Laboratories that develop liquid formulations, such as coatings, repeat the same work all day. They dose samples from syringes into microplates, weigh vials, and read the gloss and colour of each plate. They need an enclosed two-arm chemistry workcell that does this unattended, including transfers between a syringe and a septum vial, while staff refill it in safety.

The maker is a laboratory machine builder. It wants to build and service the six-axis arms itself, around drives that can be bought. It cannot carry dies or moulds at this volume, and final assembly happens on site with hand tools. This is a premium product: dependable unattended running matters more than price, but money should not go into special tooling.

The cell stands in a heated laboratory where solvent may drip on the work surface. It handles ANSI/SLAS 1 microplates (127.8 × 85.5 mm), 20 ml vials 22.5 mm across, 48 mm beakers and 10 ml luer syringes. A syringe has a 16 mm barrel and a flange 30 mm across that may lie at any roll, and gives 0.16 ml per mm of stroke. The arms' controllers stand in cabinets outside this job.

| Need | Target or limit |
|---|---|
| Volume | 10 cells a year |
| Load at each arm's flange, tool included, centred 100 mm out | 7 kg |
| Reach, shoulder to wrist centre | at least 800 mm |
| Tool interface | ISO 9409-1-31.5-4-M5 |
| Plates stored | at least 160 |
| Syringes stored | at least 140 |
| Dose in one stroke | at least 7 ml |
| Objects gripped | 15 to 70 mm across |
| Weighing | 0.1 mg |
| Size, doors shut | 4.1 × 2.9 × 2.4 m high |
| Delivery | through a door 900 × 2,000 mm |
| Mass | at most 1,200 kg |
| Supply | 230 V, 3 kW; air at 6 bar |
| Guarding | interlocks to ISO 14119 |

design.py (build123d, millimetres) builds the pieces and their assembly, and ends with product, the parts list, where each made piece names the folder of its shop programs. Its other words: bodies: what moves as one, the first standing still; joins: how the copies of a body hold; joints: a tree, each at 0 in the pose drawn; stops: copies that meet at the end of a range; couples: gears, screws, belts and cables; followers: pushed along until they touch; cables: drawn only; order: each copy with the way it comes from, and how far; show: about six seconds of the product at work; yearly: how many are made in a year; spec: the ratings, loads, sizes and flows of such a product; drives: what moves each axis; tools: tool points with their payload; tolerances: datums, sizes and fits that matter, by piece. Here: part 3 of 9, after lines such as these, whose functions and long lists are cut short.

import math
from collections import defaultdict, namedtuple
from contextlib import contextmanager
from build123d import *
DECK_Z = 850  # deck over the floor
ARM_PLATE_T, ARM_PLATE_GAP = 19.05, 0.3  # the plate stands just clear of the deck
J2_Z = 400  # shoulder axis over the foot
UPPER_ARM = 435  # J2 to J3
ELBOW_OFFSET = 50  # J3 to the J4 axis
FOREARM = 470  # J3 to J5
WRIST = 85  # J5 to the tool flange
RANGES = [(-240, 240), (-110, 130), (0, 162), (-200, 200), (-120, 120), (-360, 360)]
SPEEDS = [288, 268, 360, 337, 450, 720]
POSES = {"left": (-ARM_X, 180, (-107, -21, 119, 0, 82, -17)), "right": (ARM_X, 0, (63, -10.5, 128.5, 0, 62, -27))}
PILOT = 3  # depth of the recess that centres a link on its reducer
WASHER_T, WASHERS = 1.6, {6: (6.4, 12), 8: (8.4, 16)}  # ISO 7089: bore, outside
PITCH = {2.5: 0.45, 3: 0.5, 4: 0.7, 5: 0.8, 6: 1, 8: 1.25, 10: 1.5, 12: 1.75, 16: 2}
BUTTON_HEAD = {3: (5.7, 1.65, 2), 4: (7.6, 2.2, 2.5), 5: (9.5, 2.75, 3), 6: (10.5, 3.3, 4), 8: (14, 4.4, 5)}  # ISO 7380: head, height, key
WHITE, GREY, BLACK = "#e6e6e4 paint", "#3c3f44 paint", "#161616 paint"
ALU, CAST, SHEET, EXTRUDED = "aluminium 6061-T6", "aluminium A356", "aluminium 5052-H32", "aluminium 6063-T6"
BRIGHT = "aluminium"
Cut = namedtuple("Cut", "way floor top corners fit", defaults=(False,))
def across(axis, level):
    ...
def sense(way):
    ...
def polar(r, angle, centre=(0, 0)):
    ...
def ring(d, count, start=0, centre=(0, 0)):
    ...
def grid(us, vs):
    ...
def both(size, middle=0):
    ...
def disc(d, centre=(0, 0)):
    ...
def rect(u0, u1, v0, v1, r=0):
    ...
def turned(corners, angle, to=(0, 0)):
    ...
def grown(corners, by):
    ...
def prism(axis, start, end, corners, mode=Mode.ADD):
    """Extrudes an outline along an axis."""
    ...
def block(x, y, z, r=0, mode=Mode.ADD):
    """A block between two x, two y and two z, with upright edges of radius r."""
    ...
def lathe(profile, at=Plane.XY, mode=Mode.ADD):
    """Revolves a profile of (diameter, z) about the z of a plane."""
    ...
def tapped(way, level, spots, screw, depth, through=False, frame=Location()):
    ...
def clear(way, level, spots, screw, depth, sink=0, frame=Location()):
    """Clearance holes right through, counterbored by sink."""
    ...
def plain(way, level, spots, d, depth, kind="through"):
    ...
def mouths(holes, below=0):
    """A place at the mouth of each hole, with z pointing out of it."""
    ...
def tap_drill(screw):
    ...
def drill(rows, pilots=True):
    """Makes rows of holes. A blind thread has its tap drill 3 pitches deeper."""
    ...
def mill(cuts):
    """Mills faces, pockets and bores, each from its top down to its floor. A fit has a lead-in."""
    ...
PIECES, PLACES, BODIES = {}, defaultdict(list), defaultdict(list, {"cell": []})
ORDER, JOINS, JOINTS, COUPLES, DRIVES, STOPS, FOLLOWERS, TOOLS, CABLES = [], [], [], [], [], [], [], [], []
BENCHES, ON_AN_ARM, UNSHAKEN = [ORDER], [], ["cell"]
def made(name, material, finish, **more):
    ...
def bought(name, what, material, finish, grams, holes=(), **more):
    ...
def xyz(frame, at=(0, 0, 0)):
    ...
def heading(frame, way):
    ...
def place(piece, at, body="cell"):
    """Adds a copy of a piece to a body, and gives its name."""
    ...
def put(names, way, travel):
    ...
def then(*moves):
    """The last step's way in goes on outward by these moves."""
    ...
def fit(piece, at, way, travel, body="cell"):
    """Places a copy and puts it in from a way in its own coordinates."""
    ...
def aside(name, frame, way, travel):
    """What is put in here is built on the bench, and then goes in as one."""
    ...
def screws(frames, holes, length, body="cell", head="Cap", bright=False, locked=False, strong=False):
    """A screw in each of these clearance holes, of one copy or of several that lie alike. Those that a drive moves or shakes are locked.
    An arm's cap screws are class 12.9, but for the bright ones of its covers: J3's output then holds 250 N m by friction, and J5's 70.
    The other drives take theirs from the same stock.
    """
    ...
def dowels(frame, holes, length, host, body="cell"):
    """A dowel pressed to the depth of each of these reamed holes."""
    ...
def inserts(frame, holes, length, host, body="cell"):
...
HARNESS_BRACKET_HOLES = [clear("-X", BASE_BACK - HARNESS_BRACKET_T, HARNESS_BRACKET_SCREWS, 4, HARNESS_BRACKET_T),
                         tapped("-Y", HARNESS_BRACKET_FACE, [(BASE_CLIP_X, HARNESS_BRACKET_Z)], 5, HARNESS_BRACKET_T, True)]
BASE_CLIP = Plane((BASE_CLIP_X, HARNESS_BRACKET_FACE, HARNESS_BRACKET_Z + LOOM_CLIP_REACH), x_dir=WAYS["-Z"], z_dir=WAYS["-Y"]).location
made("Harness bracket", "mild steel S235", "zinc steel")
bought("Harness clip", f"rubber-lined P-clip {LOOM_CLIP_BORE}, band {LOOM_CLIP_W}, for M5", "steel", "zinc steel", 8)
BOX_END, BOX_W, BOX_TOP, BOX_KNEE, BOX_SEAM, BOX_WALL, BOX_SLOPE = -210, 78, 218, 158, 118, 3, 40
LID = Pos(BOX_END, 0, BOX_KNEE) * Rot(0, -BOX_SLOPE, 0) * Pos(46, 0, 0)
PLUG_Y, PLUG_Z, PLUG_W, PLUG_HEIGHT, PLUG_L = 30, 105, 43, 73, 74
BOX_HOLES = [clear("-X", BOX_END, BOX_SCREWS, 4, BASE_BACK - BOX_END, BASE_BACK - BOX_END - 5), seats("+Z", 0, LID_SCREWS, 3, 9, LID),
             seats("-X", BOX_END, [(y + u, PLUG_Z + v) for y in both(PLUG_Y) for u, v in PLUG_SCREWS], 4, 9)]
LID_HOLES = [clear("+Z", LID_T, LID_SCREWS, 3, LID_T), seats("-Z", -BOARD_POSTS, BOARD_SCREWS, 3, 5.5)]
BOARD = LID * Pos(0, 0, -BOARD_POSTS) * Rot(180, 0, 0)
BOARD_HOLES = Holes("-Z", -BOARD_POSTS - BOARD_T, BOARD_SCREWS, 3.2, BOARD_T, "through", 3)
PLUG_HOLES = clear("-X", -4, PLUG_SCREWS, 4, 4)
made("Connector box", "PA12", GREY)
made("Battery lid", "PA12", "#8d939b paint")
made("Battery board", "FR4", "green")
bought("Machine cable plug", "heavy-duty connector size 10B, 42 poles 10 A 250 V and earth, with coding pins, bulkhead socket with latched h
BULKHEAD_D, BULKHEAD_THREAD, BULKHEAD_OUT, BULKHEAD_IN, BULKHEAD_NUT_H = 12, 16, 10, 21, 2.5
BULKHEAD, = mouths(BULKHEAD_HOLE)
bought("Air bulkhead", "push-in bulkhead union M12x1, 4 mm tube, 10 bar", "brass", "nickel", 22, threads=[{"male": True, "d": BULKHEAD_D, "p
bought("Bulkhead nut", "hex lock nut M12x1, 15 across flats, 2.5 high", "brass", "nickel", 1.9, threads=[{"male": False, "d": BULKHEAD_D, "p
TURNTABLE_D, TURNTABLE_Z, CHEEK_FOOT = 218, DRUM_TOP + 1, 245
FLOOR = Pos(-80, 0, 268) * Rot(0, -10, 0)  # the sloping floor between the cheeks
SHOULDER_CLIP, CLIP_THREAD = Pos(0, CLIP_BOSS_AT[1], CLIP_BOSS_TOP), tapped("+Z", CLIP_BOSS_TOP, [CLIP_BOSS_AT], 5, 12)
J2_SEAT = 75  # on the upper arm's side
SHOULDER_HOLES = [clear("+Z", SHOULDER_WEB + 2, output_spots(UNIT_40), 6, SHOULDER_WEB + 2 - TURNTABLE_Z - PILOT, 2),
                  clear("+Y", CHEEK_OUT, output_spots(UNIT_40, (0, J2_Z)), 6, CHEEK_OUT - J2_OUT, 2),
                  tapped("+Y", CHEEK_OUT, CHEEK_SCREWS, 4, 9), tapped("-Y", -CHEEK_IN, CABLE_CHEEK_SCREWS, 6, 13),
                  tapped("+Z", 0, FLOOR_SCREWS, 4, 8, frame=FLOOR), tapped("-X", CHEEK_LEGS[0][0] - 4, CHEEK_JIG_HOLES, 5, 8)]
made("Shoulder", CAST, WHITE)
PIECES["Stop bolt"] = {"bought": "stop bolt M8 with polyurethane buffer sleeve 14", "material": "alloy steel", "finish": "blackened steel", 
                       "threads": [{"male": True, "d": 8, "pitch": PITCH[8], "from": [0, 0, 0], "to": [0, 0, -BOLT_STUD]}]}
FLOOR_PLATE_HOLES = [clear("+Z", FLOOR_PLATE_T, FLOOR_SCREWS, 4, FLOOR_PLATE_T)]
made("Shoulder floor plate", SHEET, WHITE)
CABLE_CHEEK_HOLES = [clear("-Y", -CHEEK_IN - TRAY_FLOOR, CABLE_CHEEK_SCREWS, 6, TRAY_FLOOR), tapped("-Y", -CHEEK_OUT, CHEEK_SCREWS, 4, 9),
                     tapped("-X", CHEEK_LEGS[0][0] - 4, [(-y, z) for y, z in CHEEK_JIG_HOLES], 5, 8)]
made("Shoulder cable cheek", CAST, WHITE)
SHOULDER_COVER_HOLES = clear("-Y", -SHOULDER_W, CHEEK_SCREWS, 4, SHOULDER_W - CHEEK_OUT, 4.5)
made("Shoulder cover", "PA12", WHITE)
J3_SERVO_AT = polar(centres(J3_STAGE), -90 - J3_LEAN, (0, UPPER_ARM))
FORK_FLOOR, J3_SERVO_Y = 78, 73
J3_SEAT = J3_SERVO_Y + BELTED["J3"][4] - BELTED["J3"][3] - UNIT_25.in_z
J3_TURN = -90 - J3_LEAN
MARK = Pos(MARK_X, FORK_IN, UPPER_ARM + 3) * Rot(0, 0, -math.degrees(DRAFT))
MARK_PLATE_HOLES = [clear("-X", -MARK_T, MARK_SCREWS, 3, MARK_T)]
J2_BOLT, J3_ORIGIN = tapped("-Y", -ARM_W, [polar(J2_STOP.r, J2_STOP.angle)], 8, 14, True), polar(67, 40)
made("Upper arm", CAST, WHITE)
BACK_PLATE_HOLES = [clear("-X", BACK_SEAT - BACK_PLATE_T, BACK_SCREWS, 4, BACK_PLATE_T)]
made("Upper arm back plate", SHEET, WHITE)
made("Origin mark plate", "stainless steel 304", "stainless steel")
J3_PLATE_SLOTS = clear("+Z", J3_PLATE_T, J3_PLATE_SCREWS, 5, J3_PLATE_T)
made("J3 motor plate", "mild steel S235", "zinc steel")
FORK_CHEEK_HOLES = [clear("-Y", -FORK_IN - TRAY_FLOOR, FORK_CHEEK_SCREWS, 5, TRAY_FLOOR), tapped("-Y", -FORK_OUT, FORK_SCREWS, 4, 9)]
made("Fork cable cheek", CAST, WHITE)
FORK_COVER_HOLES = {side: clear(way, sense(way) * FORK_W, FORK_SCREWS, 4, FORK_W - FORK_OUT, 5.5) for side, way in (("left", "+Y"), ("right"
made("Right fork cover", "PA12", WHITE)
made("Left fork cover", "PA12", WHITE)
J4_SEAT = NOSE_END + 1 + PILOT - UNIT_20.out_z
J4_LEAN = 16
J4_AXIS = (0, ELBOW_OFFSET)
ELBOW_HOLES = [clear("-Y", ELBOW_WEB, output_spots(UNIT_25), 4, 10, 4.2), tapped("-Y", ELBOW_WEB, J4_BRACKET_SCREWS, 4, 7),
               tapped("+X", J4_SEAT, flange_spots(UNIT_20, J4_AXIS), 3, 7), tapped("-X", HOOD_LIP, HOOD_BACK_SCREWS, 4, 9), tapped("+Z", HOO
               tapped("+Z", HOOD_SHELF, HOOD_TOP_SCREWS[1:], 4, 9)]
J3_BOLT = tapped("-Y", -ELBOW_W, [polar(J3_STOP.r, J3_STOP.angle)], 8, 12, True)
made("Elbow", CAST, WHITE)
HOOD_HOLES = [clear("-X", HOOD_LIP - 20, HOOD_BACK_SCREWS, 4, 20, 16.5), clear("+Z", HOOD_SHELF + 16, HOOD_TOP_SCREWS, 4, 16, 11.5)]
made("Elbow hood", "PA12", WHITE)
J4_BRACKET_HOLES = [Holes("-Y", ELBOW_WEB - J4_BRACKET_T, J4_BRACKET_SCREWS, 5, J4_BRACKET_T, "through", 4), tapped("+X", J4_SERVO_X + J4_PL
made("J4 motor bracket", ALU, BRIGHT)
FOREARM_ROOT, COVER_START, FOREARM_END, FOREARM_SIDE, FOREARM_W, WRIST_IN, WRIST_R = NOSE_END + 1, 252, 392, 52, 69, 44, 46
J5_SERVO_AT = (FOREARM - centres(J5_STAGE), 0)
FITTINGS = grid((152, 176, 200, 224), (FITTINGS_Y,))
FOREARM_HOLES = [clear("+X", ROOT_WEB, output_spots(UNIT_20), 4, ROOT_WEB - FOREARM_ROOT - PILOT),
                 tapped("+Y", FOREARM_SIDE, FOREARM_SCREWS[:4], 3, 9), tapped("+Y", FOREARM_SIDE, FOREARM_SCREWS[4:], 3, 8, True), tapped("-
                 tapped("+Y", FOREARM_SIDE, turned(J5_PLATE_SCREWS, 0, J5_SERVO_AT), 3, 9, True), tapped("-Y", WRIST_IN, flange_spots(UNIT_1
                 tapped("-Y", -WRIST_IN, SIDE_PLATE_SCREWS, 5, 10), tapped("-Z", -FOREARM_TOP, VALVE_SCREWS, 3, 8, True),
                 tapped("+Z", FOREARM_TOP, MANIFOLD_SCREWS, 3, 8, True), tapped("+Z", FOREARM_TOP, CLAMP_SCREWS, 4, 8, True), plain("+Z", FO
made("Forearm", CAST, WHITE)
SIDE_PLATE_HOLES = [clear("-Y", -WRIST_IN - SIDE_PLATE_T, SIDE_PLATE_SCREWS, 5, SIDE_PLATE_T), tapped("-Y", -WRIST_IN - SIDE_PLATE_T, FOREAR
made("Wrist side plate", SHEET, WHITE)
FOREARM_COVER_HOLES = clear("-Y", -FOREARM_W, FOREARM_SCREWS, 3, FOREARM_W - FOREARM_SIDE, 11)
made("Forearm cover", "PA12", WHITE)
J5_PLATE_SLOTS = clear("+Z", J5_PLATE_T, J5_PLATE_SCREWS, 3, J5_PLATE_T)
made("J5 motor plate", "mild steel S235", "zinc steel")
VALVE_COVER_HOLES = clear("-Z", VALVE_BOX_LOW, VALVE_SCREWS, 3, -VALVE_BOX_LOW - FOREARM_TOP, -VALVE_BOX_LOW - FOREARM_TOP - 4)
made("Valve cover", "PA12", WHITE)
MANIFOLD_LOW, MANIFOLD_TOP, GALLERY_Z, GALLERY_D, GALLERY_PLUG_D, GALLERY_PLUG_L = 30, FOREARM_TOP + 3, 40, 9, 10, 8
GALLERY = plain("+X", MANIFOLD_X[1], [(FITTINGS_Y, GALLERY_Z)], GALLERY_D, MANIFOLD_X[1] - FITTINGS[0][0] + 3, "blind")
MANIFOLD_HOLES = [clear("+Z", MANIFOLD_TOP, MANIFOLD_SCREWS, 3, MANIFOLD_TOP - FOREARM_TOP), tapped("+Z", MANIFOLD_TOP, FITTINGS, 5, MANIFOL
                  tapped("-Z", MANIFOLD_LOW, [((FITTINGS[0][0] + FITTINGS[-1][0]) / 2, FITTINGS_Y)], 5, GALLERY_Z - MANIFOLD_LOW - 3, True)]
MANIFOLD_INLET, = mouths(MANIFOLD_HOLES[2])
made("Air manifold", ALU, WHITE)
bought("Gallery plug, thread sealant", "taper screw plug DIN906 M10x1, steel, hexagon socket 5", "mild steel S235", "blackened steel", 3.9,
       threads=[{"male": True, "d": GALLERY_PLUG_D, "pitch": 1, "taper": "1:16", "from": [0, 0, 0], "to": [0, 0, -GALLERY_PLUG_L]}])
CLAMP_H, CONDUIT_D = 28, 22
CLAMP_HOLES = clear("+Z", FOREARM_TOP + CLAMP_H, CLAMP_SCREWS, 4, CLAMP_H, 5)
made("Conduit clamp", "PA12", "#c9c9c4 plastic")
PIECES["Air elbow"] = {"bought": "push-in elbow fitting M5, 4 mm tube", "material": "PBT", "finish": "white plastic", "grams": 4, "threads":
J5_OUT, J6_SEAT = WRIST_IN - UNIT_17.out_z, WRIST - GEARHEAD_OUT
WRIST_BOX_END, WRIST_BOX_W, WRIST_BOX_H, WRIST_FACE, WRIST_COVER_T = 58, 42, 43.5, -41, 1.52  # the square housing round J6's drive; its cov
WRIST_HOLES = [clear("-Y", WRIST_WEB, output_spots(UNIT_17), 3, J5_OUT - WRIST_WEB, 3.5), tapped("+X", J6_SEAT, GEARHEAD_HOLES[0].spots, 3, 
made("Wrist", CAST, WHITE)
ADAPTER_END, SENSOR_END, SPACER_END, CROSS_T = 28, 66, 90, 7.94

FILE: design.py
CROSS_END, TOOL_SOCKET = SPACER_END + CROSS_T, (ADAPTER_END + SENSOR_END) / 2
SENSOR_D, JUNCTION_X, JUNCTION_W, JUNCTION_LID_T = 66, -58, 17, 3.04
SENSOR_SCREWS, SPACER_SCREWS, GRIPPER_SCREWS, JUNCTION_SCREWS = ring(50, 4), grid(both(9), both(17)), grid(both(20), both(16.5)), grid((-38,), both(11))
TOOL_ADAPTER_PROFILE = [(12, 0), (FLANGE_D + 0.03, 0), (FLANGE_D + 0.03, -2.5), (FLANGE_D + 1, -3), (59, -3), (60, -2.5), (60, ADAPTER_END - 0.5), (59, ADAPTER_END), (12, ADAPTER_END)]
TOOL_ADAPTER_HOLES = [clear("+Z", ADAPTER_END, ring(FLANGE_PCD, 4, 45), 5, ADAPTER_END, 16), tapped("+Z", ADAPTER_END, SENSOR_SCREWS, 4, 10), plain("-Z", 0, [(FLANGE_PCD / 2, 0)], FLANGE_PIN, 7, "reamed")]
SENSOR_HOLES = [clear("+Z", SENSOR_END, SENSOR_SCREWS, 4, SENSOR_END - ADAPTER_END, 30), tapped("+Z", SENSOR_END, SPACER_SCREWS, 4, 10), tapped("+Z", SENSOR_END, JUNCTION_SCREWS, 3, 7)]
# Air from the forearm's elbows loads the sensor's piston, and goes on through these ports, by a 0.3 restrictor each, to purge the plunger drive and both ends of the gripper.
SENSOR_PORTS = [tapped("+X", SENSOR_D / 2, [(0, z)], 5, 5, frame=Rot(0, 0, angle)) for angle, z in ((-35, 35), (-72, 42), (-20, 59), (-120, 59))]
SPACER_PROFILE = [(26, SENSOR_END), (49, SENSOR_END), (50, SENSOR_END + 0.5), (50, SPACER_END - 0.5), (49, SPACER_END), (26, SPACER_END)]
SPACER_HOLES = [clear("+Z", SPACER_END, SPACER_SCREWS, 4, SPACER_END - SENSOR_END)]
JUNCTION_LID = rect(JUNCTION_X - 6, -30, *both(JUNCTION_W), 2)

# The gripper is a cross slide with two jaws. It opens from 8 to 80 between the pads: syringes, vials and the beaker.
GRIPPER_L, GRIPPER_W, GRIPPER_END, GRIPPER_MOTOR = 58, 22, CROSS_END + 26, (-16, 36)  # half length, half width
JAW_OPEN, JAW_TRAVEL, JAW_FOOT, JAW_LUG = 28, (-24, 12), GRIPPER_END + 6, 12
GRIPPER_HOLES = [clear("+Z", GRIPPER_END, GRIPPER_SCREWS, 4, GRIPPER_END - CROSS_END, 7), tapped("-Y", -GRIPPER_W, grid((34, -18), (CROSS_END + 5,)), 5, 5)]
PINION_D = 8
PINION = [(d, GRIPPER_END - z) for d, z in ((0, 22), (14, 22), (14, 15), (PINION_D, 15), (PINION_D, 8.2), (0, 8.2))]
# Both fingers are cranked the same way, which brings the grip under the plunger drive. A finger's outline has x from its stem's middle, and y along the tool.
FINGER_T, FINGER_W, CRANK, CRANK_Z, CRANK_R, FINGER_END = 7, 12, 20, 174, 8, 262
GRIP_PAD_T, WING_T, GRIP_PAD_W, WING_Z = 8, 5, 38, 221
STEM_X = JAW_OPEN + GRIP_PAD_T + FINGER_T / 2
CRANK_SETBACK = (CRANK_R + FINGER_T / 2) * math.tan(math.radians(45 / 2))
CRANK_BENDS = (CRANK_R + FINGER_T / 2, CRANK_Z - CRANK_SETBACK), (CRANK - CRANK_R - FINGER_T / 2, CRANK_Z + CRANK + CRANK_SETBACK)
FINGER = [(-FINGER_T / 2, JAW_FOOT, 0), (FINGER_T / 2, JAW_FOOT, 0), (*CRANK_BENDS[0], -CRANK_R), (*CRANK_BENDS[1], CRANK_R + FINGER_T),
          (CRANK + FINGER_T / 2, FINGER_END, 0), (CRANK - FINGER_T / 2, FINGER_END, 0), (*CRANK_BENDS[1], -CRANK_R), (*CRANK_BENDS[0], CRANK_R + FINGER_T)]
FINGER_SCREWS, GRIP_PAD_SCREWS = grid(both(6), (JAW_FOOT + 6, JAW_FOOT + 20)), grid((0,), (FINGER_END - 21, FINGER_END - 7))
FINGER_HOLES = [tapped("+X", FINGER_T / 2, [(z, y) for y, z in FINGER_SCREWS], 4, FINGER_T, True), clear("+X", CRANK + FINGER_T / 2, [(z, y) for y, z in GRIP_PAD_SCREWS], 4, FINGER_T)]
JAW_HOLES = clear("+X", STEM_X + FINGER_T / 2 + JAW_LUG, FINGER_SCREWS, 4, JAW_LUG)
# A syringe lies between the pads' wings, and goes in sideways: its barrel into the grooves, its flange into the slots and its thumb plate into the hook
SYRINGE_Y, FLANGE_Z, FLANGE_SLOT = 28, WING_Z + 4, 2.4
# The slots pass the flange's whole circle, so it may stand at any roll. Where its ears point along them, the ledge behind the barrel holds the inner ear.
FLANGE_ROOM, LEDGE_H, LEDGE_W, LEDGE_END = 15.5, 3.5, SYRINGE_Y - 9, WING_Z + 10
GRIP_PAD_BLOCK = (JAW_OPEN - LEDGE_H, JAW_OPEN + GRIP_PAD_T), both(GRIP_PAD_W), (WING_Z, FINGER_END)
GRIP_PAD_CUTS = [*[Cut("+X", JAW_OPEN + WING_T, JAW_OPEN + GRIP_PAD_T, rect(*both(19, y), WING_Z - 12, FINGER_END + 12)) for y in both(FINGER_W + 19)],
            Cut("-X", JAW_OPEN, JAW_OPEN - LEDGE_H, rect(*both(GRIP_PAD_W + 12), LEDGE_END, FINGER_END + 12)),
            *[Cut("-X", JAW_OPEN, JAW_OPEN - LEDGE_H, rect(*both(16, y), WING_Z - 12, LEDGE_END + 12)) for y in both(LEDGE_W + 16)],
            Cut("-X", JAW_OPEN + 1.5, JAW_OPEN, rect(*both(7), LEDGE_END + 2, FINGER_END + 12, 4)),  # its edges centre a vial or the beaker
            *[Cut("-X", JAW_OPEN + 1.5, JAW_OPEN, rect(*both(4, y), WING_Z - 6, FINGER_END + 6, 3.5)) for y in both(SYRINGE_Y)],
            *[Cut("-X", JAW_OPEN + WING_T + 0.5, JAW_OPEN, turned(rect(-3, 3, -3, 3, 1.6), 45, (y, FLANGE_Z))) for y in both(GRIP_PAD_W + 1.5)],  # lead-ins, 1.5 a side
            *[Cut("-X", JAW_OPEN + WING_T + 0.5, JAW_OPEN - LEDGE_H, rect(*both(FLANGE_ROOM, y), *both(FLANGE_SLOT / 2, FLANGE_Z), 1.1)) for y in both(SYRINGE_Y)]]
GRIP_PAD_HOLES = [tapped("+X", JAW_OPEN + GRIP_PAD_T, GRIP_PAD_SCREWS, 4, GRIP_PAD_T - 1.5, True)]

# The plunger drive stands behind the cross slide, on a foot. Its yoke runs on two guide rods.
PUSHER_X, PUSHER_Y, PUSHER_Z, PUSHER_END, PUSHER_TRAVEL, YOKE_T = (25, 77), (52, 84), (-34, 148), 198, (-40, 10), 8
YOKE_AT, PUSHER_SCREWS = (54, 68), grid((44, 68), (41,))
PUSHER_RODS = [(12, YOKE_AT), *[(8, (x, YOKE_AT[1])) for x in both(15, YOKE_AT[0])]]
YOKE_SCREWS = grid(both(15, YOKE_AT[0]), YOKE_AT[1:])
PUSHER_HOLES, PUSHER_ROD_HOLES = [tapped("+Z", SPACER_END, PUSHER_SCREWS, 5, 11)], [tapped("+Z", PUSHER_END, YOKE_SCREWS, 4, 7)]
CROSS_SIZE, CROSS_CORNER = ((-42, 80), (-GRIPPER_W, PUSHER_Y[0] - 0.5)), 4
CROSS_HOLES = [clear("+Z", CROSS_END, SPACER_SCREWS, 4, CROSS_T, 4.5), tapped("+Z", CROSS_END, GRIPPER_SCREWS, 4, CROSS_T, True), clear("+Z", CROSS_END, PUSHER_SCREWS, 5, CROSS_T)]
made("Tool adapter", ALU, BRIGHT)
made("Tool spacer", ALU, BRIGHT)
made("Tool cross plate", ALU, BRIGHT)
made("Gripper finger", "aluminium 7075-T6", BRIGHT)
made("Finger pad", ALU, BRIGHT)
made("Plunger hook", ALU, BRIGHT)
PIECES["Flange dowel"] = {"bought": "ISO2338 5x12"}
bought("Collision sensor", "robot collision sensor 66, 24 V, with junction and conduit fitting", "aluminium", BLACK, 290, SENSOR_HOLES + SENSOR_PORTS)
FITTING_L = 11
bought("Push-in fitting", "straight push-in fitting M5, 4 mm tube", "PBT", "#2b6fe0 plastic", 3, threads=[{"male": True, "d": 5, "pitch": PITCH[5], "from": [0, 0, 0], "to": [0, 0, -3.5]}])
GRIPPER = "long-stroke electric parallel gripper with servo motor, rack drive, encoder and driver, 24 V 5 A, 36 a jaw, 350 N"
bought("Gripper body", GRIPPER, "aluminium", BRIGHT, 680, GRIPPER_HOLES)
bought("Gripper pinion", GRIPPER, "steel", "bright steel", 11)
bought("Gripper jaw", GRIPPER, "steel", "bright steel", 110)
PUSHER = "electric rod actuator with two guide rods and yoke, lead screw, encoder and driver, 24 V, 50 stroke, 100 N"
bought("Plunger drive body", PUSHER, "aluminium", BRIGHT, 620, PUSHER_HOLES)
bought("Plunger drive rod", PUSHER, "stainless steel", "bright steel", 210, PUSHER_ROD_HOLES)


def make_tool_adapter():
    with BuildPart() as adapter:
        lathe(TOOL_ADAPTER_PROFILE)
        drill(TOOL_ADAPTER_HOLES)
    return adapter.part


def make_flange_dowel():
    with BuildPart() as pin:
        prism("Z", 0, 12, disc(FLANGE_PIN + 0.01))  # m6
    return pin.part


def make_collision_sensor():
    with BuildPart() as sensor:
        lathe([(0, ADAPTER_END), (SENSOR_D - 2, ADAPTER_END), (SENSOR_D, ADAPTER_END + 1), (SENSOR_D, SENSOR_END - 1), (SENSOR_D - 2, SENSOR_END), (0, SENSOR_END)])
        block((JUNCTION_X, -30), both(JUNCTION_W), (ADAPTER_END + 3, SENSOR_END), 2)  # junction, with a swivel that grips the conduit
        block((-31, -26), both(JUNCTION_W - 2), (ADAPTER_END + 3, SENSOR_END - 2))
        prism("X", JUNCTION_X, JUNCTION_X + 14, disc(CONDUIT_D, (0, TOOL_SOCKET)), Mode.SUBTRACT)
        prism("X", 30, 39, disc(8, (0, TOOL_SOCKET)))  # socket of the plunger drive's lead
        drill(SENSOR_HOLES + SENSOR_PORTS, pilots=False)
    return sensor.part


def make_push_in_fitting():
    with BuildPart() as fitting:
        lathe([(2.5, -3.5), (5, -3.5), (5, 0), (7.5, 0), (7.5, FITTING_L - 3), (6, FITTING_L - 3), (6, FITTING_L - 1.5), (8.5, FITTING_L - 1.5), (8.5, FITTING_L), (4, FITTING_L), (4, 4), (2.5, 4)])
    return fitting.part


def make_tool_spacer():
    with BuildPart() as spacer:
        lathe(SPACER_PROFILE)
        drill(SPACER_HOLES)
    return spacer.part


def make_tool_cross_plate():
    with BuildPart() as plate:
        block(*CROSS_SIZE, (SPACER_END, CROSS_END), CROSS_CORNER)
        drill(CROSS_HOLES)
    return plate.part


def make_gripper_body():
    way = both(GRIPPER_L - 1.5)
    with BuildPart() as body:
        block(both(GRIPPER_L), both(GRIPPER_W), (CROSS_END, GRIPPER_END), 2)
        block((GRIPPER_L - 2, GRIPPER_L + 30), both(GRIPPER_W - 3), (CROSS_END, GRIPPER_END - 2), 3)  # driver
        block((-32, 14), (GRIPPER_W - 2, 50), (CROSS_END, CROSS_END + 50), 3)  # gear case
        prism("Z", CROSS_END + 50, CROSS_END + 88, disc(26, GRIPPER_MOTOR))
        for x, z in (((-28, 18), GRIPPER_END - 13), ((-22, 22), GRIPPER_END - 5)):  # slots for position switches
            block(x, both(1.5, -GRIPPER_W), both(1.5, z), mode=Mode.SUBTRACT)
        for spot in grid((GRIPPER_L + 8, GRIPPER_L + 22), (CROSS_END + 7, GRIPPER_END - 9)):  # screws of the driver's lid
            prism("Y", 3 - GRIPPER_W, 1.5 - GRIPPER_W, disc(5, spot))
        for half, z in ((8.05, (GRIPPER_END - 12.05, GRIPPER_END - 3.95)), (5.05, (GRIPPER_END - 4, GRIPPER_END))):  # T slot
            block(way, both(half), z, mode=Mode.SUBTRACT)
        lathe([(d + 0.1 * bool(d), z + play) for (d, z), play in zip(PINION, (-0.05, -0.05, 0.05, 0.05, 0, 0))], mode=Mode.SUBTRACT)
        drill(GRIPPER_HOLES, pilots=False)
    return body.part


def make_gripper_pinion():
    with BuildPart() as pinion:
        lathe(PINION)
    return pinion.part


def make_gripper_jaw():
    slider, seat = (JAW_OPEN - 2, JAW_OPEN + 16), STEM_X + FINGER_T / 2
    with BuildPart() as jaw:
        for half, z in ((8, (GRIPPER_END - 8, GRIPPER_END - 4)), (5, (GRIPPER_END - 4, GRIPPER_END + 0.5))):
            block(slider, both(half), z)
        block((-16, slider[1]), (PINION_D / 2 + 0.1, 8), (GRIPPER_END - 12, GRIPPER_END - 8.1))  # rack
        block(slider, (PINION_D / 2 + 0.1, 8), (GRIPPER_END - 9, GRIPPER_END - 8))
        block((slider[0], seat + JAW_LUG), both(FINGER_W), (GRIPPER_END + 0.5, JAW_FOOT))
        block((seat, seat + JAW_LUG), both(FINGER_W), (JAW_FOOT, JAW_FOOT + 26))  # side block for the finger
        drill([JAW_HOLES])
    return jaw.part


def make_gripper_finger():
    with BuildPart() as finger:
        prism("Z", *both(FINGER_W), FINGER)
        drill(FINGER_HOLES)
    return finger.part


def make_finger_pad():
    with BuildPart() as pad:
        block(*GRIP_PAD_BLOCK)
        mill(GRIP_PAD_CUTS)
        drill(GRIP_PAD_HOLES)
    return pad.part


def make_plunger_drive_body():
    (x0, x1), (y0, _), (top, bottom) = PUSHER_X, PUSHER_Y, PUSHER_Z
    with BuildPart() as body:
        block(PUSHER_X, PUSHER_Y, PUSHER_Z, 4)
        block((x0 + 9, x1), (y0 - 20, y0 + 4), (SPACER_END - 14, SPACER_END), 3)  # foot
        prism("Y", y0, y0 + 2, rect(x0 + 5, x1 - 16, top + 7, top + 46, 2), Mode.SUBTRACT)  # window over the motor
        block(both(1.5, x1 - 10), (y0, y0 + 2), (top, top + 52), mode=Mode.SUBTRACT)  # slot for a position switch
        block((x0, x1), (y0, y0 + 0.8), both(0.5, top + 54), mode=Mode.SUBTRACT)  # seam of the motor's case
        prism("Y", y0 - 7, y0, disc(9, (x1 - 12, top + 66)))  # socket
        for z in (top + 88, top + 102):
            prism("Y", y0, y0 + 4, disc(4, (x1 - 10, z)), Mode.SUBTRACT)
        for d, spot in PUSHER_RODS:
            prism("Z", top + 70, bottom, disc(d + 0.04, spot), Mode.SUBTRACT)
        drill(PUSHER_HOLES, pilots=False)
    return body.part


def make_plunger_drive_rod():
    with BuildPart() as rod:
        block(both(21, YOKE_AT[0]), both(12, YOKE_AT[1]), (PUSHER_END - YOKE_T, PUSHER_END), 3)
        for d, spot in PUSHER_RODS:
            prism("Z", PUSHER_Z[0] + 70.5 - PUSHER_TRAVEL[0], PUSHER_END - YOKE_T, disc(d, spot))  # 61 of them stay in the guides at full stroke
        drill(PUSHER_ROD_HOLES, pilots=False)
    return rod.part


# The hook is screwed under the yoke. It pushes the thumb plate with its pocket's floor, and draws it with the fork: 50 of stroke move 8 ml. x is measured from the syringe
HOOK_FACE, HOOK_Y, FORK_T = PUSHER_END + 8, both(13, SYRINGE_Y), 1.52
HOOK_SIZE, PLUNGER_FORK_SCREWS = ((-20, YOKE_AT[0] + 21 - CRANK), (HOOK_Y[0], YOKE_AT[1] + 9), (PUSHER_END, HOOK_FACE)), grid(both(15), (SYRINGE_Y,))
THUMB_POCKET, THUMB_DEPTH, STEM_SLOT = 20, 3.5, 13  # for thumb plates of 16 to 19, and stems to 12
HOOK_CUTS = [Cut("+Z", PUSHER_END - 0.5, HOOK_FACE, rect(-35, THUMB_POCKET / 2 + 3, HOOK_Y[1], HOOK_SIZE[1][1] + 14, 6)),
             Cut("+Z", HOOK_FACE - THUMB_DEPTH, HOOK_FACE, rect(*both(THUMB_POCKET / 2), SYRINGE_Y - THUMB_POCKET / 2, HOOK_Y[1] + 12, 8))]
HOOK_HOLES = [clear("+Z", HOOK_FACE, turned(YOKE_SCREWS, 0, (-CRANK, 0)), 4, HOOK_FACE - PUSHER_END, 4), tapped("+Z", HOOK_FACE, PLUNGER_FORK_SCREWS, 3, HOOK_FACE - PUSHER_END, True)]
PLUNGER_FORK = [*[(x, y + by, 2) for x, y, by in ((-18, HOOK_Y[0], 2), (18, HOOK_Y[0], 2), (18, HOOK_Y[1], -2), (STEM_SLOT / 2 + 2.5, HOOK_Y[1], -2))], (0, SYRINGE_Y, -STEM_SLOT / 2), (-STEM_SLOT / 2 - 2.5, HOOK_Y[1] - 2, 2), (-18, HOOK_Y[1] - 2, 2)]


def strip(axis, start, end, path, t):
    """Sheet of thickness t whose middle follows a path across an axis, with bends of inner radius t."""
    runs = [(Vector(b) - Vector(a)).normalized() for a, b in zip(path, path[1:])]
    lefts = [Vector(-run.Y, run.X) for run in runs]
    sides = []
    for side in both(1):
        corners = [(*tuple(Vector(path[0]) + lefts[0] * side * t / 2)[:2], 0)]
        for at, a, b, left_a, left_b in zip(path[1:], runs, runs[1:], lefts, lefts[1:]):
            turn = math.copysign(1, a.cross(b).Z)
            centre = Vector(at) + (left_a + left_b) * (turn * 1.5 * t / (1 + a.dot(b)))
            corners.append((centre.X, centre.Y, -side * turn * (1.5 * t - side * turn * t / 2)))
        sides.append(corners + [(*tuple(Vector(path[-1]) + lefts[-1] * side * t / 2)[:2], 0)])
    prism(axis, start, end, sides[0] + sides[1][::-1])


def make_plunger_hook():
    with BuildPart() as hook:
        block(*HOOK_SIZE)
        mill(HOOK_CUTS)
        drill(HOOK_HOLES)
    return hook.part


# ---------------------------------------------------------------- putting an arm together

# Rated and peak torque at each joint: the servo's, through belt and reducer, up to what the reducer bears. The arm's controller holds J2's peak at 500.
TORQUES = [(200, 568), (200, 500), (82, 178), (18, 54), (18, 43), (5.6, 17)]
FLIP = Rot(180, 0, 0)
LINKS = ("shoulder", "upper arm", "elbow", "forearm", "wrist", "tool")
ARMS, SERVO_FLANGES = {}, {}


def link_frames(x, turn, angles):
    q1, q2, q3, q4, q5, q6 = angles
    base = Pos(x, 0, DECK_Z + ARM_PLATE_GAP + ARM_PLATE_T) * Rot(0, 0, turn)
    shoulder = base * Rot(0, 0, q1)
    upper = shoulder * Pos(0, 0, J2_Z) * Rot(0, q2, 0)
    elbow = upper * Pos(0, 0, UPPER_ARM) * Rot(0, q3 - 90, 0)
    forearm = elbow * Pos(0, 0, ELBOW_OFFSET) * Rot(q4, 0, 0)
    wrist = forearm * Pos(FOREARM, 0, 0) * Rot(0, q5, 0)
    return base, shoulder, upper, elbow, forearm, wrist, wrist * on("X", WRIST) * Rot(0, 0, q6)


def on(axis, level, spot=(0, 0)):
    """A place across an axis whose x and y are that axis's u and v: its z is +X, -Y or +Z."""
    return across(axis, level).location * Pos(*spot)


def put_reducer(label, seat, output, spin, bodies):
    """The three parts of a reducer, on the link that holds it, the link that it drives and its input."""
    parts = [place(f"{label} {part}", at, body) for part, at, body in zip(("housing", "output", "input"), (seat, output, seat * Rot(0, 0, spin)), bodies)]
    put(parts, heading(seat, "+Z"), 100)
    return parts


def put_servo(label, flange, spin, bodies):
    parts = [place(f"{label} case", flange, bodies[0]), place(f"{label} rotor", spin, bodies[1])]
    put(parts, heading(flange, "-Z"), 50)
    SERVO_FLANGES[bodies[1]] = flange
    return parts


def list_drive(side, k, links, frame, axis, unit, ratio, servo, rotor_frame):
    """Joint k, and the reducer's input that follows it."""
    name, (low, high), angle = f"{side} J{k}", RANGES[k - 1], POSES[side][2][k - 1]
    holder = links[k] if k == 2 else links[k - 1]
    joint(name, "hinge", links[k - 1], links[k], frame, axis, (low - angle, high - angle))
    joint(f"{name} input", "hinge", holder, f"{name} input", frame, axis)
    COUPLES.append({"follows": f"{name} input", "drive": name, "ratio": ratio if k == 2 else -ratio, "between": [unit[2], unit[1]], "unit": True})
    DRIVES.append({"joint": name, "by": servo, "rated": TORQUES[k - 1][0], "peak": TORQUES[k - 1][1], "speed": SPEEDS[k - 1], "brake": True})
    if rotor_frame:
        joint(f"{name} rotor", "hinge", holder, f"{name} rotor", Pos(*xyz(rotor_frame)), heading(frame, axis))

def belt_joint(side, k, links, seat, output, axis, toward, plug, mount, way, lengths):
    """A joint with a belt: its reducer goes in from the output's side, then the servo on its mount, and the belt.

    toward: the angle from the reducer to the servo. plug: the angle of the servo's plug. mount: piece, place, holes of its screws.
    """
    stage, unit_label, servo_label, under, over = BELTED[f"J{k}"]
    name, holder, unit, servo = f"{side} J{k}", links[k - 1], UNITS[unit_label], SERVOS[servo_label]
    belt = seat * Pos(0, 0, -unit.in_z - under) * Rot(0, 0, toward)
    driven_turn, driver_turn = pulley_turns(stage)
    pulley = seat * Pos(0, 0, -unit.in_z) * Rot(0, 0, toward + driven_turn)
    with aside(f"{name} reducer", seat, "+Z", 110 if k == 1 else 70):
        parts = put_reducer(unit_label, seat, output, toward + driven_turn, (holder, links[k], f"{name} input"))
        driven = fit(f"J{k} pulley", pulley, "-Z", 20, f"{name} input")
        screws(pulley, pulley_holes(stage, unit), lengths[0], f"{name} input")
    screws(seat, flange_holes(unit), lengths[1], holder)
    facing = Location() if k in (1, 4) else FLIP
    wheel = belt * Pos(centres(stage), 0, 0) * Rot(0, 0, driver_turn) * facing
    flange = seat * Pos(*polar(centres(stage), toward), -unit.in_z - under) * Rot(0, 0, plug) * facing * Pos(0, 0, -over)
    with aside(f"{name} motor", mount[1], *way):
        fit(mount[0], mount[1], "+Z", 50, holder)
        motor = put_servo(servo_label, flange, wheel * Pos(0, 0, -over), (holder, f"{name} rotor"))
        screws(flange, servo_holes(servo), lengths[2], holder)
        driver = fit(f"J{k} motor pulley", wheel, "+Z", 30, f"{name} rotor")
        lock_pulley(wheel, stage, servo, f"{name} rotor")
    if k == 4:
        then(Vector(heading(mount[1], "-X")) * 170)
    screws(mount[1], mount[2], lengths[3], holder)
    band = place(f"J{k} belt", belt, holder)
    BENCHES[-1].append({"put": [band], "in_place": "threaded"})  # an endless belt, slipped over the pulleys while the motor is slack
    list_drive(side, k, links, seat, axis, parts, unit.ratio, motor, wheel)
    COUPLES.append({"follows": f"{name} rotor", "drive": f"{name} input", "between": [driver, driven], "belt": band})


def build_arm(side):
    """An arm is built on the bench, and comes onto its plate whole."""
    ARMS[side] = link_frames(*POSES[side])
    ON_AN_ARM.append(side)
    with aside(f"{side} arm", Location(), "+Z", 30):
        build_links(side)
    for x, y in FOOT_SCREWS.spots:
        screws(ARMS[side][0], FOOT_SCREWS._replace(spots=[(x, y)]), 35)
        then(Vector(heading(ARMS[side][0], (0, y, 0))) * 600)
    ON_AN_ARM.clear()


def build_links(side):
    base, shoulder, upper, elbow, forearm, wrist, tool = ARMS[side]
    links = ["cell"] + [f"{side} {link}" for link in LINKS]

    casting = fit("Base", base, "+Z", 30)
    with aside(f"{side} harness bracket", base, "-Y", 10):
        fit("Harness bracket", base, "+Z", 30)
        fit("Harness clip", base * BASE_CLIP, "+Z", 20)
        screws(base * BASE_CLIP, LOOM_CLIP_HOLES, 12)
    then(Vector(heading(base, "-X")) * 150)
    screws(base, HARNESS_BRACKET_HOLES[0], 10)
    fit("J1 belt shim", base * on("X", BASE_BACK - J1_SHIM), "-Z", 10)
    belt_joint(side, 1, links, base * Pos(0, 0, J1_SEAT), shoulder * Pos(0, 0, J1_SEAT), "+Z", 180, 0, ("J1 motor bracket", base, J1_BRACKET_HOLES[0]), ("-X", 110), (22, 25, 16, 16))
    with aside(f"{side} connector box", base, "-X", 30):
        box = fit("Connector box", base, "+Z", 50)
        for holes in BOX_HOLES[1:]:
            inserts(base, holes, 6, box)
        for y in both(PLUG_Y):
            fit("Machine cable plug", base * Pos(BOX_END, y, PLUG_Z), "-X", 20)
            screws(base * Pos(BOX_END, y, PLUG_Z), PLUG_HOLES, 12, bright=True)
        fit("Air bulkhead", base * BULKHEAD, "+Z", BULKHEAD_IN + 5)
        fit("Bulkhead nut", base * BULKHEAD * Pos(0, 0, -BOX_WALL) * FLIP, "+Z", BULKHEAD_IN + 5)
    screws(base, BOX_HOLES[0], 12, bright=True)
    with aside(f"{side} battery lid", base * LID, "+Z", 20):
        inserts(base * LID, LID_HOLES[1], 4, fit("Battery lid", base * LID, "+Z", 20))
        fit("Battery board", base * BOARD, "+Z", 20)
        screws(base * LID, BOARD_HOLES, 6, head="Button")
    screws(base * LID, LID_HOLES[0], 10, head="Button")

    fit("J1 cable liner", shoulder * Pos(0, 0, TURNTABLE_Z + PILOT), "+Z", 110, links[1])
    name = f"{side} stop ring"
    ring_at = base * Pos(0, 0, RING_Z)
    buffers = [fit("J1 stop buffer", base * Rot(0, 0, way * (GROOVE_END + BUFFER_ANGLE / 2)) * Pos(0, 0, GROOVE_FLOOR), "+Z", 30) for way in (1, -1)]
    JOINS.extend([buffer, casting, "rests"] for buffer in buffers)
    with aside(name, ring_at, "+Z", 30):
        lug = fit("J1 stop lug", ring_at, "+Z", 20, name)
        pins = dowels(ring_at, LUG_PINS, 16, lug, name)
        stop = fit("J1 stop ring", ring_at, "+Z", 10, name)
        JOINS.extend([pin, stop, "press"] for pin in pins)
    with aside(f"{side} shoulder", shoulder, "+Z", 30):
        fit("Shoulder", shoulder, "+Z", 30, links[1])
        dog = fit("J1 stop dog", shoulder * Pos(0, 0, TURNTABLE_Z), "-Z", 15, links[1])
        screws(shoulder * Pos(0, 0, TURNTABLE_Z), DOG_HOLES, 14, links[1])
    joint(name, "hinge", "cell", name, ring_at, "+Z", both(RING_SWING))
    STOPS.extend({"joint": name, "at": at, "between": [lug, buffer]} for at, buffer in zip(both(RING_SWING), buffers))
    FOLLOWERS.append({"joint": name, "between": [stop, dog], "pushed": True})
    screws(shoulder, SHOULDER_HOLES[0], 22, links[1])
    fit("Harness clip", shoulder * SHOULDER_CLIP, "+Z", 50, links[1])
    screws(shoulder * SHOULDER_CLIP, LOOM_CLIP_HOLES, 12, links[1])
    fit("Shoulder floor plate", shoulder * FLOOR, "+Z", 10, links[1])
    screws(shoulder * FLOOR, FLOOR_PLATE_HOLES[0], 8, links[1], "Button")

    seat, name = upper * on("Y", J2_SEAT) * FLIP, f"{side} J2"
    adapter = seat * Pos(0, 0, -J2_UNIT.depth)
    flange = adapter * Pos(0, 0, -ADAPTER_L) * Rot(0, 0, -90)
    with aside(f"{side} upper arm", shoulder, "-Y", 230):
        fit("Upper arm", upper, "+Z", 50, links[2])
        with aside(f"{name} drive", seat, "+Z", 200):
            unit = put_reducer("J2 reducer", seat, shoulder * on("Y", J2_SEAT, (0, J2_Z)) * FLIP, 0, (links[2], links[1], f"{name} input"))
            fit("J2 motor adapter", adapter, "-Z", 30, links[2])
            screws(adapter, ADAPTER_HOLES[0], 18, links[2])
            motor = put_servo("Servo 750 W", flange, adapter * Pos(0, 0, -ADAPTER_L), (links[2], f"{name} input"))
            screws(flange, servo_holes(SERVO_750), 20, links[2])
        screws(seat, flange_holes(J2_UNIT), 25, links[2])
    screws(shoulder, SHOULDER_HOLES[1], 20, links[1])
    list_drive(side, 2, links, seat, "+Z", unit, J2_UNIT.ratio, motor, None)
    fit("Shoulder cable cheek", shoulder, "-Y", 50, links[1])
    screws(shoulder, CABLE_CHEEK_HOLES[0], 18, links[1])
    fit("Stop bolt", upper * mouths(J2_BOLT)[0], "+Z", 20, links[2])
    for at in (shoulder, shoulder * Rot(0, 0, 180)):
        fit("Shoulder cover", at, "-Y", 15, links[1])
        screws(at, SHOULDER_COVER_HOLES, 12, links[1], bright=True)

    plate = upper * on("Y", J3_SERVO_Y, J3_SERVO_AT) * Rot(0, 0, J3_TURN) * FLIP
    belt_joint(side, 3, links, upper * on("Y", J3_SEAT, (0, UPPER_ARM)), elbow * on("Y", J3_SEAT), "-Z", J3_TURN, J3_TURN, ("J3 motor plate", plate, J3_PLATE_SLOTS), ("+Z", 135), (18, 16, 12, 12))
    fit("Left fork cover", upper, "+Y", 15, links[2])
    screws(upper, FORK_COVER_HOLES["left"], 12, links[2], bright=True)
    fit("Origin mark plate", upper * MARK, "-X", 10, links[2])
    screws(upper * MARK, MARK_PLATE_HOLES[0], 6, links[2], "Button")
    fit("Upper arm back plate", upper, "-X", 10, links[2])
    screws(upper, BACK_PLATE_HOLES[0], 8, links[2], "Button")

    fit("Elbow", elbow, "-Y", 140, links[3])
    screws(elbow, ELBOW_HOLES[0], 12, links[3])
    belt_joint(side, 4, links, elbow * on("X", J4_SEAT, J4_AXIS), forearm * on("X", J4_SEAT), "+Z", -90 - J4_LEAN, 90, ("J4 motor bracket", elbow, J4_BRACKET_HOLES[0]), ("-Y", 2.5), (14, 14, 10, 10))
    fit("Elbow hood", elbow, (-1, 0, 1), 60, links[3])
    screws(elbow, HOOD_HOLES[0], 10, links[3], bright=True)
    screws(elbow, HOOD_HOLES[1], 12, links[3], bright=True)
    fit("Fork cable cheek", upper, "-Y", 20, links[2])
    screws(upper, FORK_CHEEK_HOLES[0], 16, links[2])
    fit("Stop bolt", elbow * mouths(J3_BOLT)[0], "+Z", 20, links[3])
    fit("Right fork cover", upper, "-Y", 15, links[2])
    screws(upper, FORK_COVER_HOLES["right"], 12, links[2], bright=True)

    fit("J4 cable liner", forearm * on("X", FOREARM_ROOT + PILOT), "+Z", 70, links[4])
    fit("Forearm", forearm, "+X", 20, links[4])
    screws(forearm, FOREARM_HOLES[0], 18, links[4])
    plate = forearm * on("Y", FOREARM_SIDE, J5_SERVO_AT) * Rot(0, 0, 180) * FLIP
    belt_joint(side, 5, links, forearm * on("Y", WRIST_IN, (FOREARM, 0)), wrist * on("Y", WRIST_IN), "-Z", 180, 180, ("J5 motor plate", plate, J5_PLATE_SLOTS), ("+Z", 115), (12, 12, 8, 10))

    fit("Wrist", wrist, "-Y", 100, links[5])
    screws(wrist, WRIST_HOLES[0], 10, links[5])
    seat, name = wrist * on("X", J6_SEAT), f"{side} J6"
    flange = seat * Pos(0, 0, -GEARHEAD_DEPTH)
    with aside(f"{name} drive", seat, "+Z", 120):
        unit = [place("Reducer 14 housing", seat, links[5]), place("Tool flange", tool * Pos(0, 0, -GEARHEAD_OUT), links[6]), place("Reducer 14 input", seat, f"{name} input")]
        put(unit, heading(seat, "+Z"), 50)
        motor = put_servo("Servo 50 W", flange * Rot(0, 0, 180), flange, (links[5], f"{name} input"))
        screws(flange * Rot(0, 0, 180), servo_holes(SERVO_50), 12, links[5])
    screws(seat, GEARHEAD_HOLES[0], 12, links[5])
    list_drive(side, 6, links, seat, "+Z", unit, GEARHEAD_RATIO, motor, None)
    hatch = wrist * Pos(0, 0, WRIST_FACE) * FLIP
    fit("Wrist cover", hatch, "+Z", 10, links[5])
    screws(hatch, PANELS["Wrist cover"].holes[0], 6, links[5], "Button")
    fit("Wrist side plate", forearm, "-Y", 20, links[4])
    screws(forearm, SIDE_PLATE_HOLES[0], 16, links[4])
    for at in (forearm, forearm * FLIP):
        fit("Forearm cover", at, "-Y", 20, links[4])
        screws(at, FOREARM_COVER_HOLES, 12, links[4], bright=True)
    fit("Valve cover", forearm, "-Z", 20, links[4])
    screws(forearm, VALVE_COVER_HOLES, 10, links[4], bright=True)
    fit("Conduit clamp", forearm, "+Z", 20, links[4])
    screws(forearm, CLAMP_HOLES, 30, links[4], bright=True)
    with aside(f"{side} air manifold", forearm, "+Z", 40):
        fit("Air manifold", forearm, "+Z", 30, links[4])
        fit("Gallery plug, thread sealant", forearm * mouths(GALLERY)[0], "+Z", 15, links[4])
        fit("Push-in fitting", forearm * MANIFOLD_INLET, "+Z", 10, links[4])
    screws(forearm, MANIFOLD_HOLES[0], 10, links[4], bright=True)
    for spot in FITTINGS:
        fit("Air elbow", forearm * Pos(*spot, MANIFOLD_TOP), "+Z", 20, links[4])
    build_tool(side, tool, links[6])


def build_tool(side, tool, body):
    with aside(f"{side} tool adapter", tool, "+Z", 15):
        adapter = fit("Tool adapter", tool, "+Z", 15, body)
        JOINS.append([fit("Flange dowel", tool * Pos(FLANGE_PCD / 2, 0, -6), "-Z", 15, body), adapter, "press"])
    screws(tool, TOOL_ADAPTER_HOLES[0], 20, body)
    fit("Collision sensor", tool, "+Z", 15, body)
    screws(tool, SENSOR_HOLES[0], 16, body)
    lid = tool * Pos(0, 0, SENSOR_END)
    fit("Junction lid", lid, "+Z", 10, body)
    screws(lid, PANELS["Junction lid"].holes[0], 8, body, "Button")
    fit("Tool spacer", tool, "+Z", 15, body)
    with aside(f"{side} plunger drive", tool, "+Z", 60):
        fit("Tool cross plate", tool, "+Z", 15, body)
        pusher = [place("Plunger drive body", tool, body), place("Plunger drive rod", tool, f"{side} plunger rod")]
        put(pusher, heading(tool, "+Y"), 30)
        screws(tool, CROSS_HOLES[2], 16, body)
    screws(tool, CROSS_HOLES[0], 35, body)
    jaws, grip = [(f"{side} jaw {k + 1}", Rot(0, 0, 180 * k)) for k in (0, 1)], tool * Pos(CRANK, 0, 0)
    gripper = [place("Gripper body", tool, body)] + [place("Gripper jaw", tool * turn, name) for name, turn in jaws] + [place("Gripper pinion", tool, f"{side} pinion")]
    put(gripper, heading(tool, "+Z"), 15)
    screws(tool, GRIPPER_HOLES[0], 25, body)
    for at in [at for holes in (*SENSOR_PORTS, GRIPPER_HOLES[1]) for at in mouths(holes)]:
        fit("Push-in fitting", tool * at, "+Z", 10, body)
    with aside(f"{side} hook", tool, "+Z", 45):
        fit("Plunger hook", grip, "+Z", 15, f"{side} plunger rod")
        fit("Plunger fork", grip * Pos(0, 0, HOOK_FACE), "+Z", 10, f"{side} plunger rod")
        screws(grip * Pos(0, 0, HOOK_FACE), PANELS["Plunger fork"].holes[0], 8, f"{side} plunger rod", "Button")
    screws(grip, HOOK_HOLES[0], 10, f"{side} plunger rod")
    for (name, turn), x in zip(jaws, (STEM_X, -STEM_X)):
        with aside(f"{name} finger", tool, "+Z", 30):
            fit("Gripper finger", tool * Pos(x, 0, 0) * Rot(90, 0, 0), "+Z", 15, name)
            fit("Finger pad", grip * turn, "-X", 15, name)
            screws(grip * turn, clear("+X", STEM_X + FINGER_T / 2, GRIP_PAD_SCREWS, 4, FINGER_T), 12, name, "Button")
        screws(tool * turn, JAW_HOLES, 18, name)
        joint(name, "slide", body, name, tool * turn * Pos(JAW_OPEN, 0, GRIPPER_END), "+X", JAW_TRAVEL)
    joint(f"{side} plunger", "slide", body, f"{side} plunger rod", tool * Pos(*YOKE_AT, PUSHER_Z[1]), "+Z", PUSHER_TRAVEL)
    joint(f"{side} pinion", "hinge", body, f"{side} pinion", tool * Pos(0, 0, GRIPPER_END - 15), "+Z")
    COUPLES.append({"follows": f"{side} pinion", "drive": jaws[0][0], "ratio": -360 / (math.pi * PINION_D), "between": [gripper[3], gripper[1]], "unit": True})
    COUPLES.append({"follows": jaws[1][0], "drive": f"{side} pinion", "ratio": -math.pi * PINION_D / 360, "between": [gripper[2], gripper[3]], "unit": True})
    DRIVES.append({"joint": jaws[0][0], "by": gripper[:2], "rated": 350, "peak": 350, "speed": 50})
    DRIVES.append({"joint": f"{side} plunger", "by": pusher, "rated": 100, "peak": 100, "speed": 100})
    TOOLS.append({"on": f"Tool flange-{len(PLACES['Tool flange'])}", "at": xyz(tool), "payload_kg": 7})  # the arm's rating at its flange, of which the tool takes 3


# ---------------------------------------------------------------- bars and panels
# A bar is a sawn section along z, from 0 to its length. A panel is cut from sheet, and lies on z = 0.

Section = namedtuple("Section", "size slot depth screw corners lip thread hollows", defaults=(0, 0, ()))
Bar = namedtuple("Bar", "section length holes")
Panel = namedtuple("Panel", "corners t holes windows")
BARS, PANELS = {}, {}


def slotted(size, slot, lip, inner, depth, screw, thread):
    """Slotted frame profile, with the stock centre bore for its end thread. A small cap screw's head goes in through the slot and bears on its floor."""
    h, edge, knee = size / 2, size / 30, size / 2 - depth + (inner - slot) / 2
    side = [(h, edge - h), (h, -slot / 2), (h - lip, -slot / 2), (h - lip, -inner / 2), (knee, -inner / 2), (h - depth, -slot / 2), (h - depth, slot / 2), (knee, inner / 2), (h - lip, inner / 2), (h - lip, slot / 2), (h, slot / 2), (h, h - edge)]
    return Section(size, slot, depth, screw, [c for k in range(4) for c in turned([(*p, 0) for p in side], 90 * k)], lip, thread)


def flat_bar(w, h):
    return Section(w, 0, 0, 6, rect(*both(w / 2), *both(h / 2)))


PROFILE_20, PROFILE_30 = slotted(20, 6, 1.6, 11, 5.5, 3, 5), slotted(30, 8.2, 2.2, 16, 8.5, 4, 8)
PROFILE_45, PROFILE_50 = slotted(45, 10.2, 3.5, 20, 12.5, 6, 8), slotted(50, 14, 3, 20, 13, 6, 8)
GUARD_PROFILE = PROFILE_45._replace(hollows=[rect(*both(4.5, x), *both(4.5, y), 1) for x, y in grid(both(16.25), both(16.25))])  # the light series, with hollow corners
QUARTER_ROUND = Section(30, 8.2, 6, 6, [(15, -4.1, 0), (9, -4.1, 0), (9, 4.1, 0), (15, 4.1, 0), (15, 15, 0), (4.1, 15, 0), (4.1, 9, 0), (-4.1, 9, 0), (-4.1, 15, 0), (-15, 15, 0), (11, 11, 26), (15, -15, 0)], thread=6)
TUBE, TUBE_WALL, HEAVY_WALL, BEARER, BEARER_WALL = 63.5, 3, 6.35, 38.1, 4.76  # a tube that is tapped has a heavy wall
TUBES = {wall: Section(size, 0, wall, 6, rect(*both(size / 2), *both(size / 2), 2 * wall)) for size, wall in ((TUBE, TUBE_WALL), (TUBE, HEAVY_WALL), (BEARER, BEARER_WALL))}
ALONG_X, ALONG_Y = Rot(0, 90, 0), Rot(-90, 0, 0)
DECK = Pos(0, 0, DECK_Z)
DECK_T, PEG_GRIP = 12.7, 0.09  # a ribbed plastic peg is so much wider than its hole
DECK_TAPPED, DECK_CLEAR, DECK_BORES = defaultdict(list), defaultdict(list), []


def bar(name, section, length, *holes, material=EXTRUDED, finish=BRIGHT):
    BARS[name] = Bar(section, length, list(holes))
    made(name, material, finish)
    return BARS[name]


def panel(name, corners, t, material, finish, *holes, windows=()):
    PANELS[name] = Panel(corners, t, list(holes), list(windows))
    made(name, material, finish)
    return PANELS[name]


def make_bar(stock):
    with BuildPart() as piece:
        prism("Z", 0, stock.length, stock.section.corners)
        if stock.section in TUBES.values():
            prism("Z", 0, stock.length, grown(stock.section.corners, -stock.section.depth), Mode.SUBTRACT)
        if stock.section.thread:
            for hollow in (disc(tap_drill(stock.section.thread)), *stock.section.hollows):
                prism("Z", 0, stock.length, hollow, Mode.SUBTRACT)
        drill(stock.holes)
    return piece.part


def make_panel(sheet):
    with BuildPart() as piece:
        prism("Z", 0, sheet.t, sheet.corners)
        for window in sheet.windows:
            prism("Z", 0, sheet.t, window, Mode.SUBTRACT)
        drill(sheet.holes)
    return piece.part


def crossing(section, way, stations, off=0):
    """Clearance holes through a profile's core, from the floor of the slot on that side."""
    core = section.size / 2 - section.depth
    return clear(way, sense(way) * core, [(off, z) for z in stations], section.screw, 2 * core)


def in_core(section, way, stations, screw=None):
    core = section.size / 2 - section.depth
    return tapped(way, sense(way) * core, [(0, z) for z in stations], screw or section.screw, 2 * core, True)


def key_holes(section, way, stations):
    """Holes through a profile's core for the key that tightens a screw in the slot behind it."""
    core = section.size / 2 - section.depth
    return plain(way, sense(way) * core, [(0, z) for z in stations], BUTTON_HEAD[section.thread][2] + 1, 2 * core)


def right_through(section, way, stations):
    """Clearance holes for end screws whose heads bear on the profile's far face."""
    core = section.size / 2 - section.depth
    return clear(way, sense(way) * core, [(0, z) for z in stations], section.thread, 2 * core)

def in_ends(section, length):
    screw = section.thread or section.screw
    depth = {5: 14, 6: 20, 8: 20}[screw]
    return tapped("-Z", 0, [(0, 0)], screw, depth), tapped("+Z", length, [(0, 0)], screw, depth)


def rail(name, section, length, *holes):
    return bar(name, section, length, *in_ends(section, length), *holes)


def butt(name, at, way, travel, ends=("-Z", "+Z"), body="cell"):
    """A bar with a button screw in each end. The heads slide into the slots of the bars that it meets, and are tightened through their key holes."""
    section, length, _ = BARS[name]
    with aside(f"{name.lower()} {len(PLACES[name]) + 1}", at, way, travel):
        piece = fit(name, at, "+X", 30, body)
        for end in ends:
            screws(at, clear(end, length + section.lip if end == "+Z" else -section.lip, [(0, 0)], section.thread, section.lip), {5: 12, 8: 20}[section.thread], body, "Button")
    return piece


# Slot nuts, by the size of their profile: thread, length, width under the lips, depth under the face.
SLOT_NUTS = {20: (4, 10, 10, 4.8), 30: (5, 16, 15, 7.6)}


def slot_nut_thread(section):
    screw, _, _, depth = SLOT_NUTS[section.size]
    return [tapped("+Z", -0.6, [(0, 0)], screw, depth - 0.6, True)]


def slot_key(section, neck, play=0):
    """The outline of a nut or slider in a slot, with the profile's face on v = 0. Its neck ends at v = neck."""
    _, _, width, depth = SLOT_NUTS[section.size]
    half, under = section.slot / 2 - 0.1, -section.lip - play
    side = [(half, -depth), (width / 2, width / 2 - half - depth), (width / 2, under), (half, under), (half, neck)]
    return [(u, v, 0) for u, v in side] + [(-u, v, 0) for u, v in side[::-1]]


def make_slot_nut(section):
    with BuildPart() as nut:
        prism("X", *both(SLOT_NUTS[section.size][1] / 2), slot_key(section, -0.6))
        drill(slot_nut_thread(section))
    return nut.part


for profile in (PROFILE_20, PROFILE_30):
    bought(f"Slot nut {profile.size}", f"slot nut M{SLOT_NUTS[profile.size][0]} for {profile.size} profile, with spring ball", "steel", "zinc steel", {20: 2.2, 30: 9}[profile.size], slot_nut_thread(profile))


def through_sheet(t, spots, screw):
    return clear("+Z", t, spots, screw, t)


def up_through_deck(spots, screw, length):
    """Screws from under the deck into what stands on it."""
    DECK_CLEAR[screw] += spots
    PIECES[f"Deck washer M{screw}"] = {"bought": f"ISO7089 M{screw}", "finish": "zinc steel"}
    put([place(f"Deck washer M{screw}", DECK * Pos(*spot, -DECK_T - WASHER_T)) for spot in spots], [0, 0, -1], 10)
    screws(DECK, clear("-Z", -DECK_T - WASHER_T, spots, screw, DECK_T), length)


def down_into_deck(frame, holes, length, locked=False):
    DECK_TAPPED[holes.screw] += [tuple(xyz(frame * at)[:2]) for at in mouths(holes)]
    screws(frame, holes, length, locked=locked)


def male(d, length, start=0):
    return [{"male": True, "d": d, "pitch": PITCH[d], "from": [0, 0, start], "to": [0, 0, start + length]}]


# ---------------------------------------------------------------- doors
# A door is a frame of 30 profile that lies on the outside of a frame of 45 profile. x runs from the middle of its hinge post, and y inward.
# Its polycarbonate pane stands loose in the slots: no screw passes it, and no thread lock comes near it. A door of the other hand is the same, turned over.
# A guard's door is locked at both free corners, so that 300 N at its handle opens a gap of 4 at most.

POST, DOOR_T, DOOR_LAP, LEAF_T, KNUCKLE_D = PROFILE_45.size, PROFILE_30.size, 5, 11, 12
DOOR_PANE, PANE_PLAY = 7.94, 1.5  # a pane stands on its slot's floor, and has this room to grow at each other edge
DOOR_FACE = -POST / 2 - DOOR_T
DOOR_AXIS = (14, DOOR_FACE - LEAF_T)
HINGE_STILE = DOOR_AXIS[0] + 0.5 + DOOR_T / 2
DOOR_RAIL_START = HINGE_STILE + DOOR_T / 2
LOCK_IN, LOCK_H, LOCK_SCREWS, TONGUE_T, HANDLE_OFF = 110, 40, both(35), 8, 75  # a lock lies so far in from the free edge, and the handle so far off the middle
HINGE_FEET = clear("-Y", DOOR_AXIS[1], grid((0,), both(38)), 6, DOOR_T + LEAF_T, DOOR_T + LEAF_T - 13.5)
LEAF_HOLES = [tapped("+Y", DOOR_FACE, grid((HINGE_STILE,), both(18)), 6, LEAF_T, True)]
LOCK_HOLES = clear("-Z", -LOCK_H, grid(LOCK_SCREWS, (0,)), 6, LOCK_H, LOCK_H - 8)
# A target is fixed from inside with one-way screws, whose heads the lock covers while the door is shut (ISO 14119).
TONGUE_HOLES, ONE_WAY_L = clear("+Y", TONGUE_T - POST / 2, grid(both(25), (DOOR_LAP - DOOR_T / 2,)), 5, TONGUE_T, 3.3), 25
HANDLE_HOLES = clear("+Z", 46, grid((0,), both(60)), 4, 46, 40)
Door, DOOR_LOCKS = namedtuple("Door", "piece width opening hinges swing locks"), []
for swing in (90, 180):
    bought(f"Door hinge {swing} fixed leaf", f"offset door hinge for 30 on 45 profile, with a stop at {swing} degrees", "aluminium", BLACK, 260)
    bought(f"Door hinge {swing} moving leaf", PIECES[f"Door hinge {swing} fixed leaf"]["bought"], "aluminium", BLACK, 55, LEAF_HOLES)
bought("Door lock", "guard locking switch, coded, two channels, holds 1000 N, 24 V 5 W", "PBT", "#e8c415 plastic", 420)
bought("Lock target", "coded target plate of a guard locking switch", "steel", "zinc steel", 150)
bought("One-way screw", f"one-way security screw M5 x {ONE_WAY_L}, slotted pan head", "stainless steel 304", "stainless steel", 4, threads=male(5, -ONE_WAY_L))
bought("Bridge handle", "bridge handle, 120 between holes", "PA6-GF30", "black plastic", 60)
PIECES["Hinge washer"] = {"bought": "ISO7089 M6", "finish": "stainless steel"}
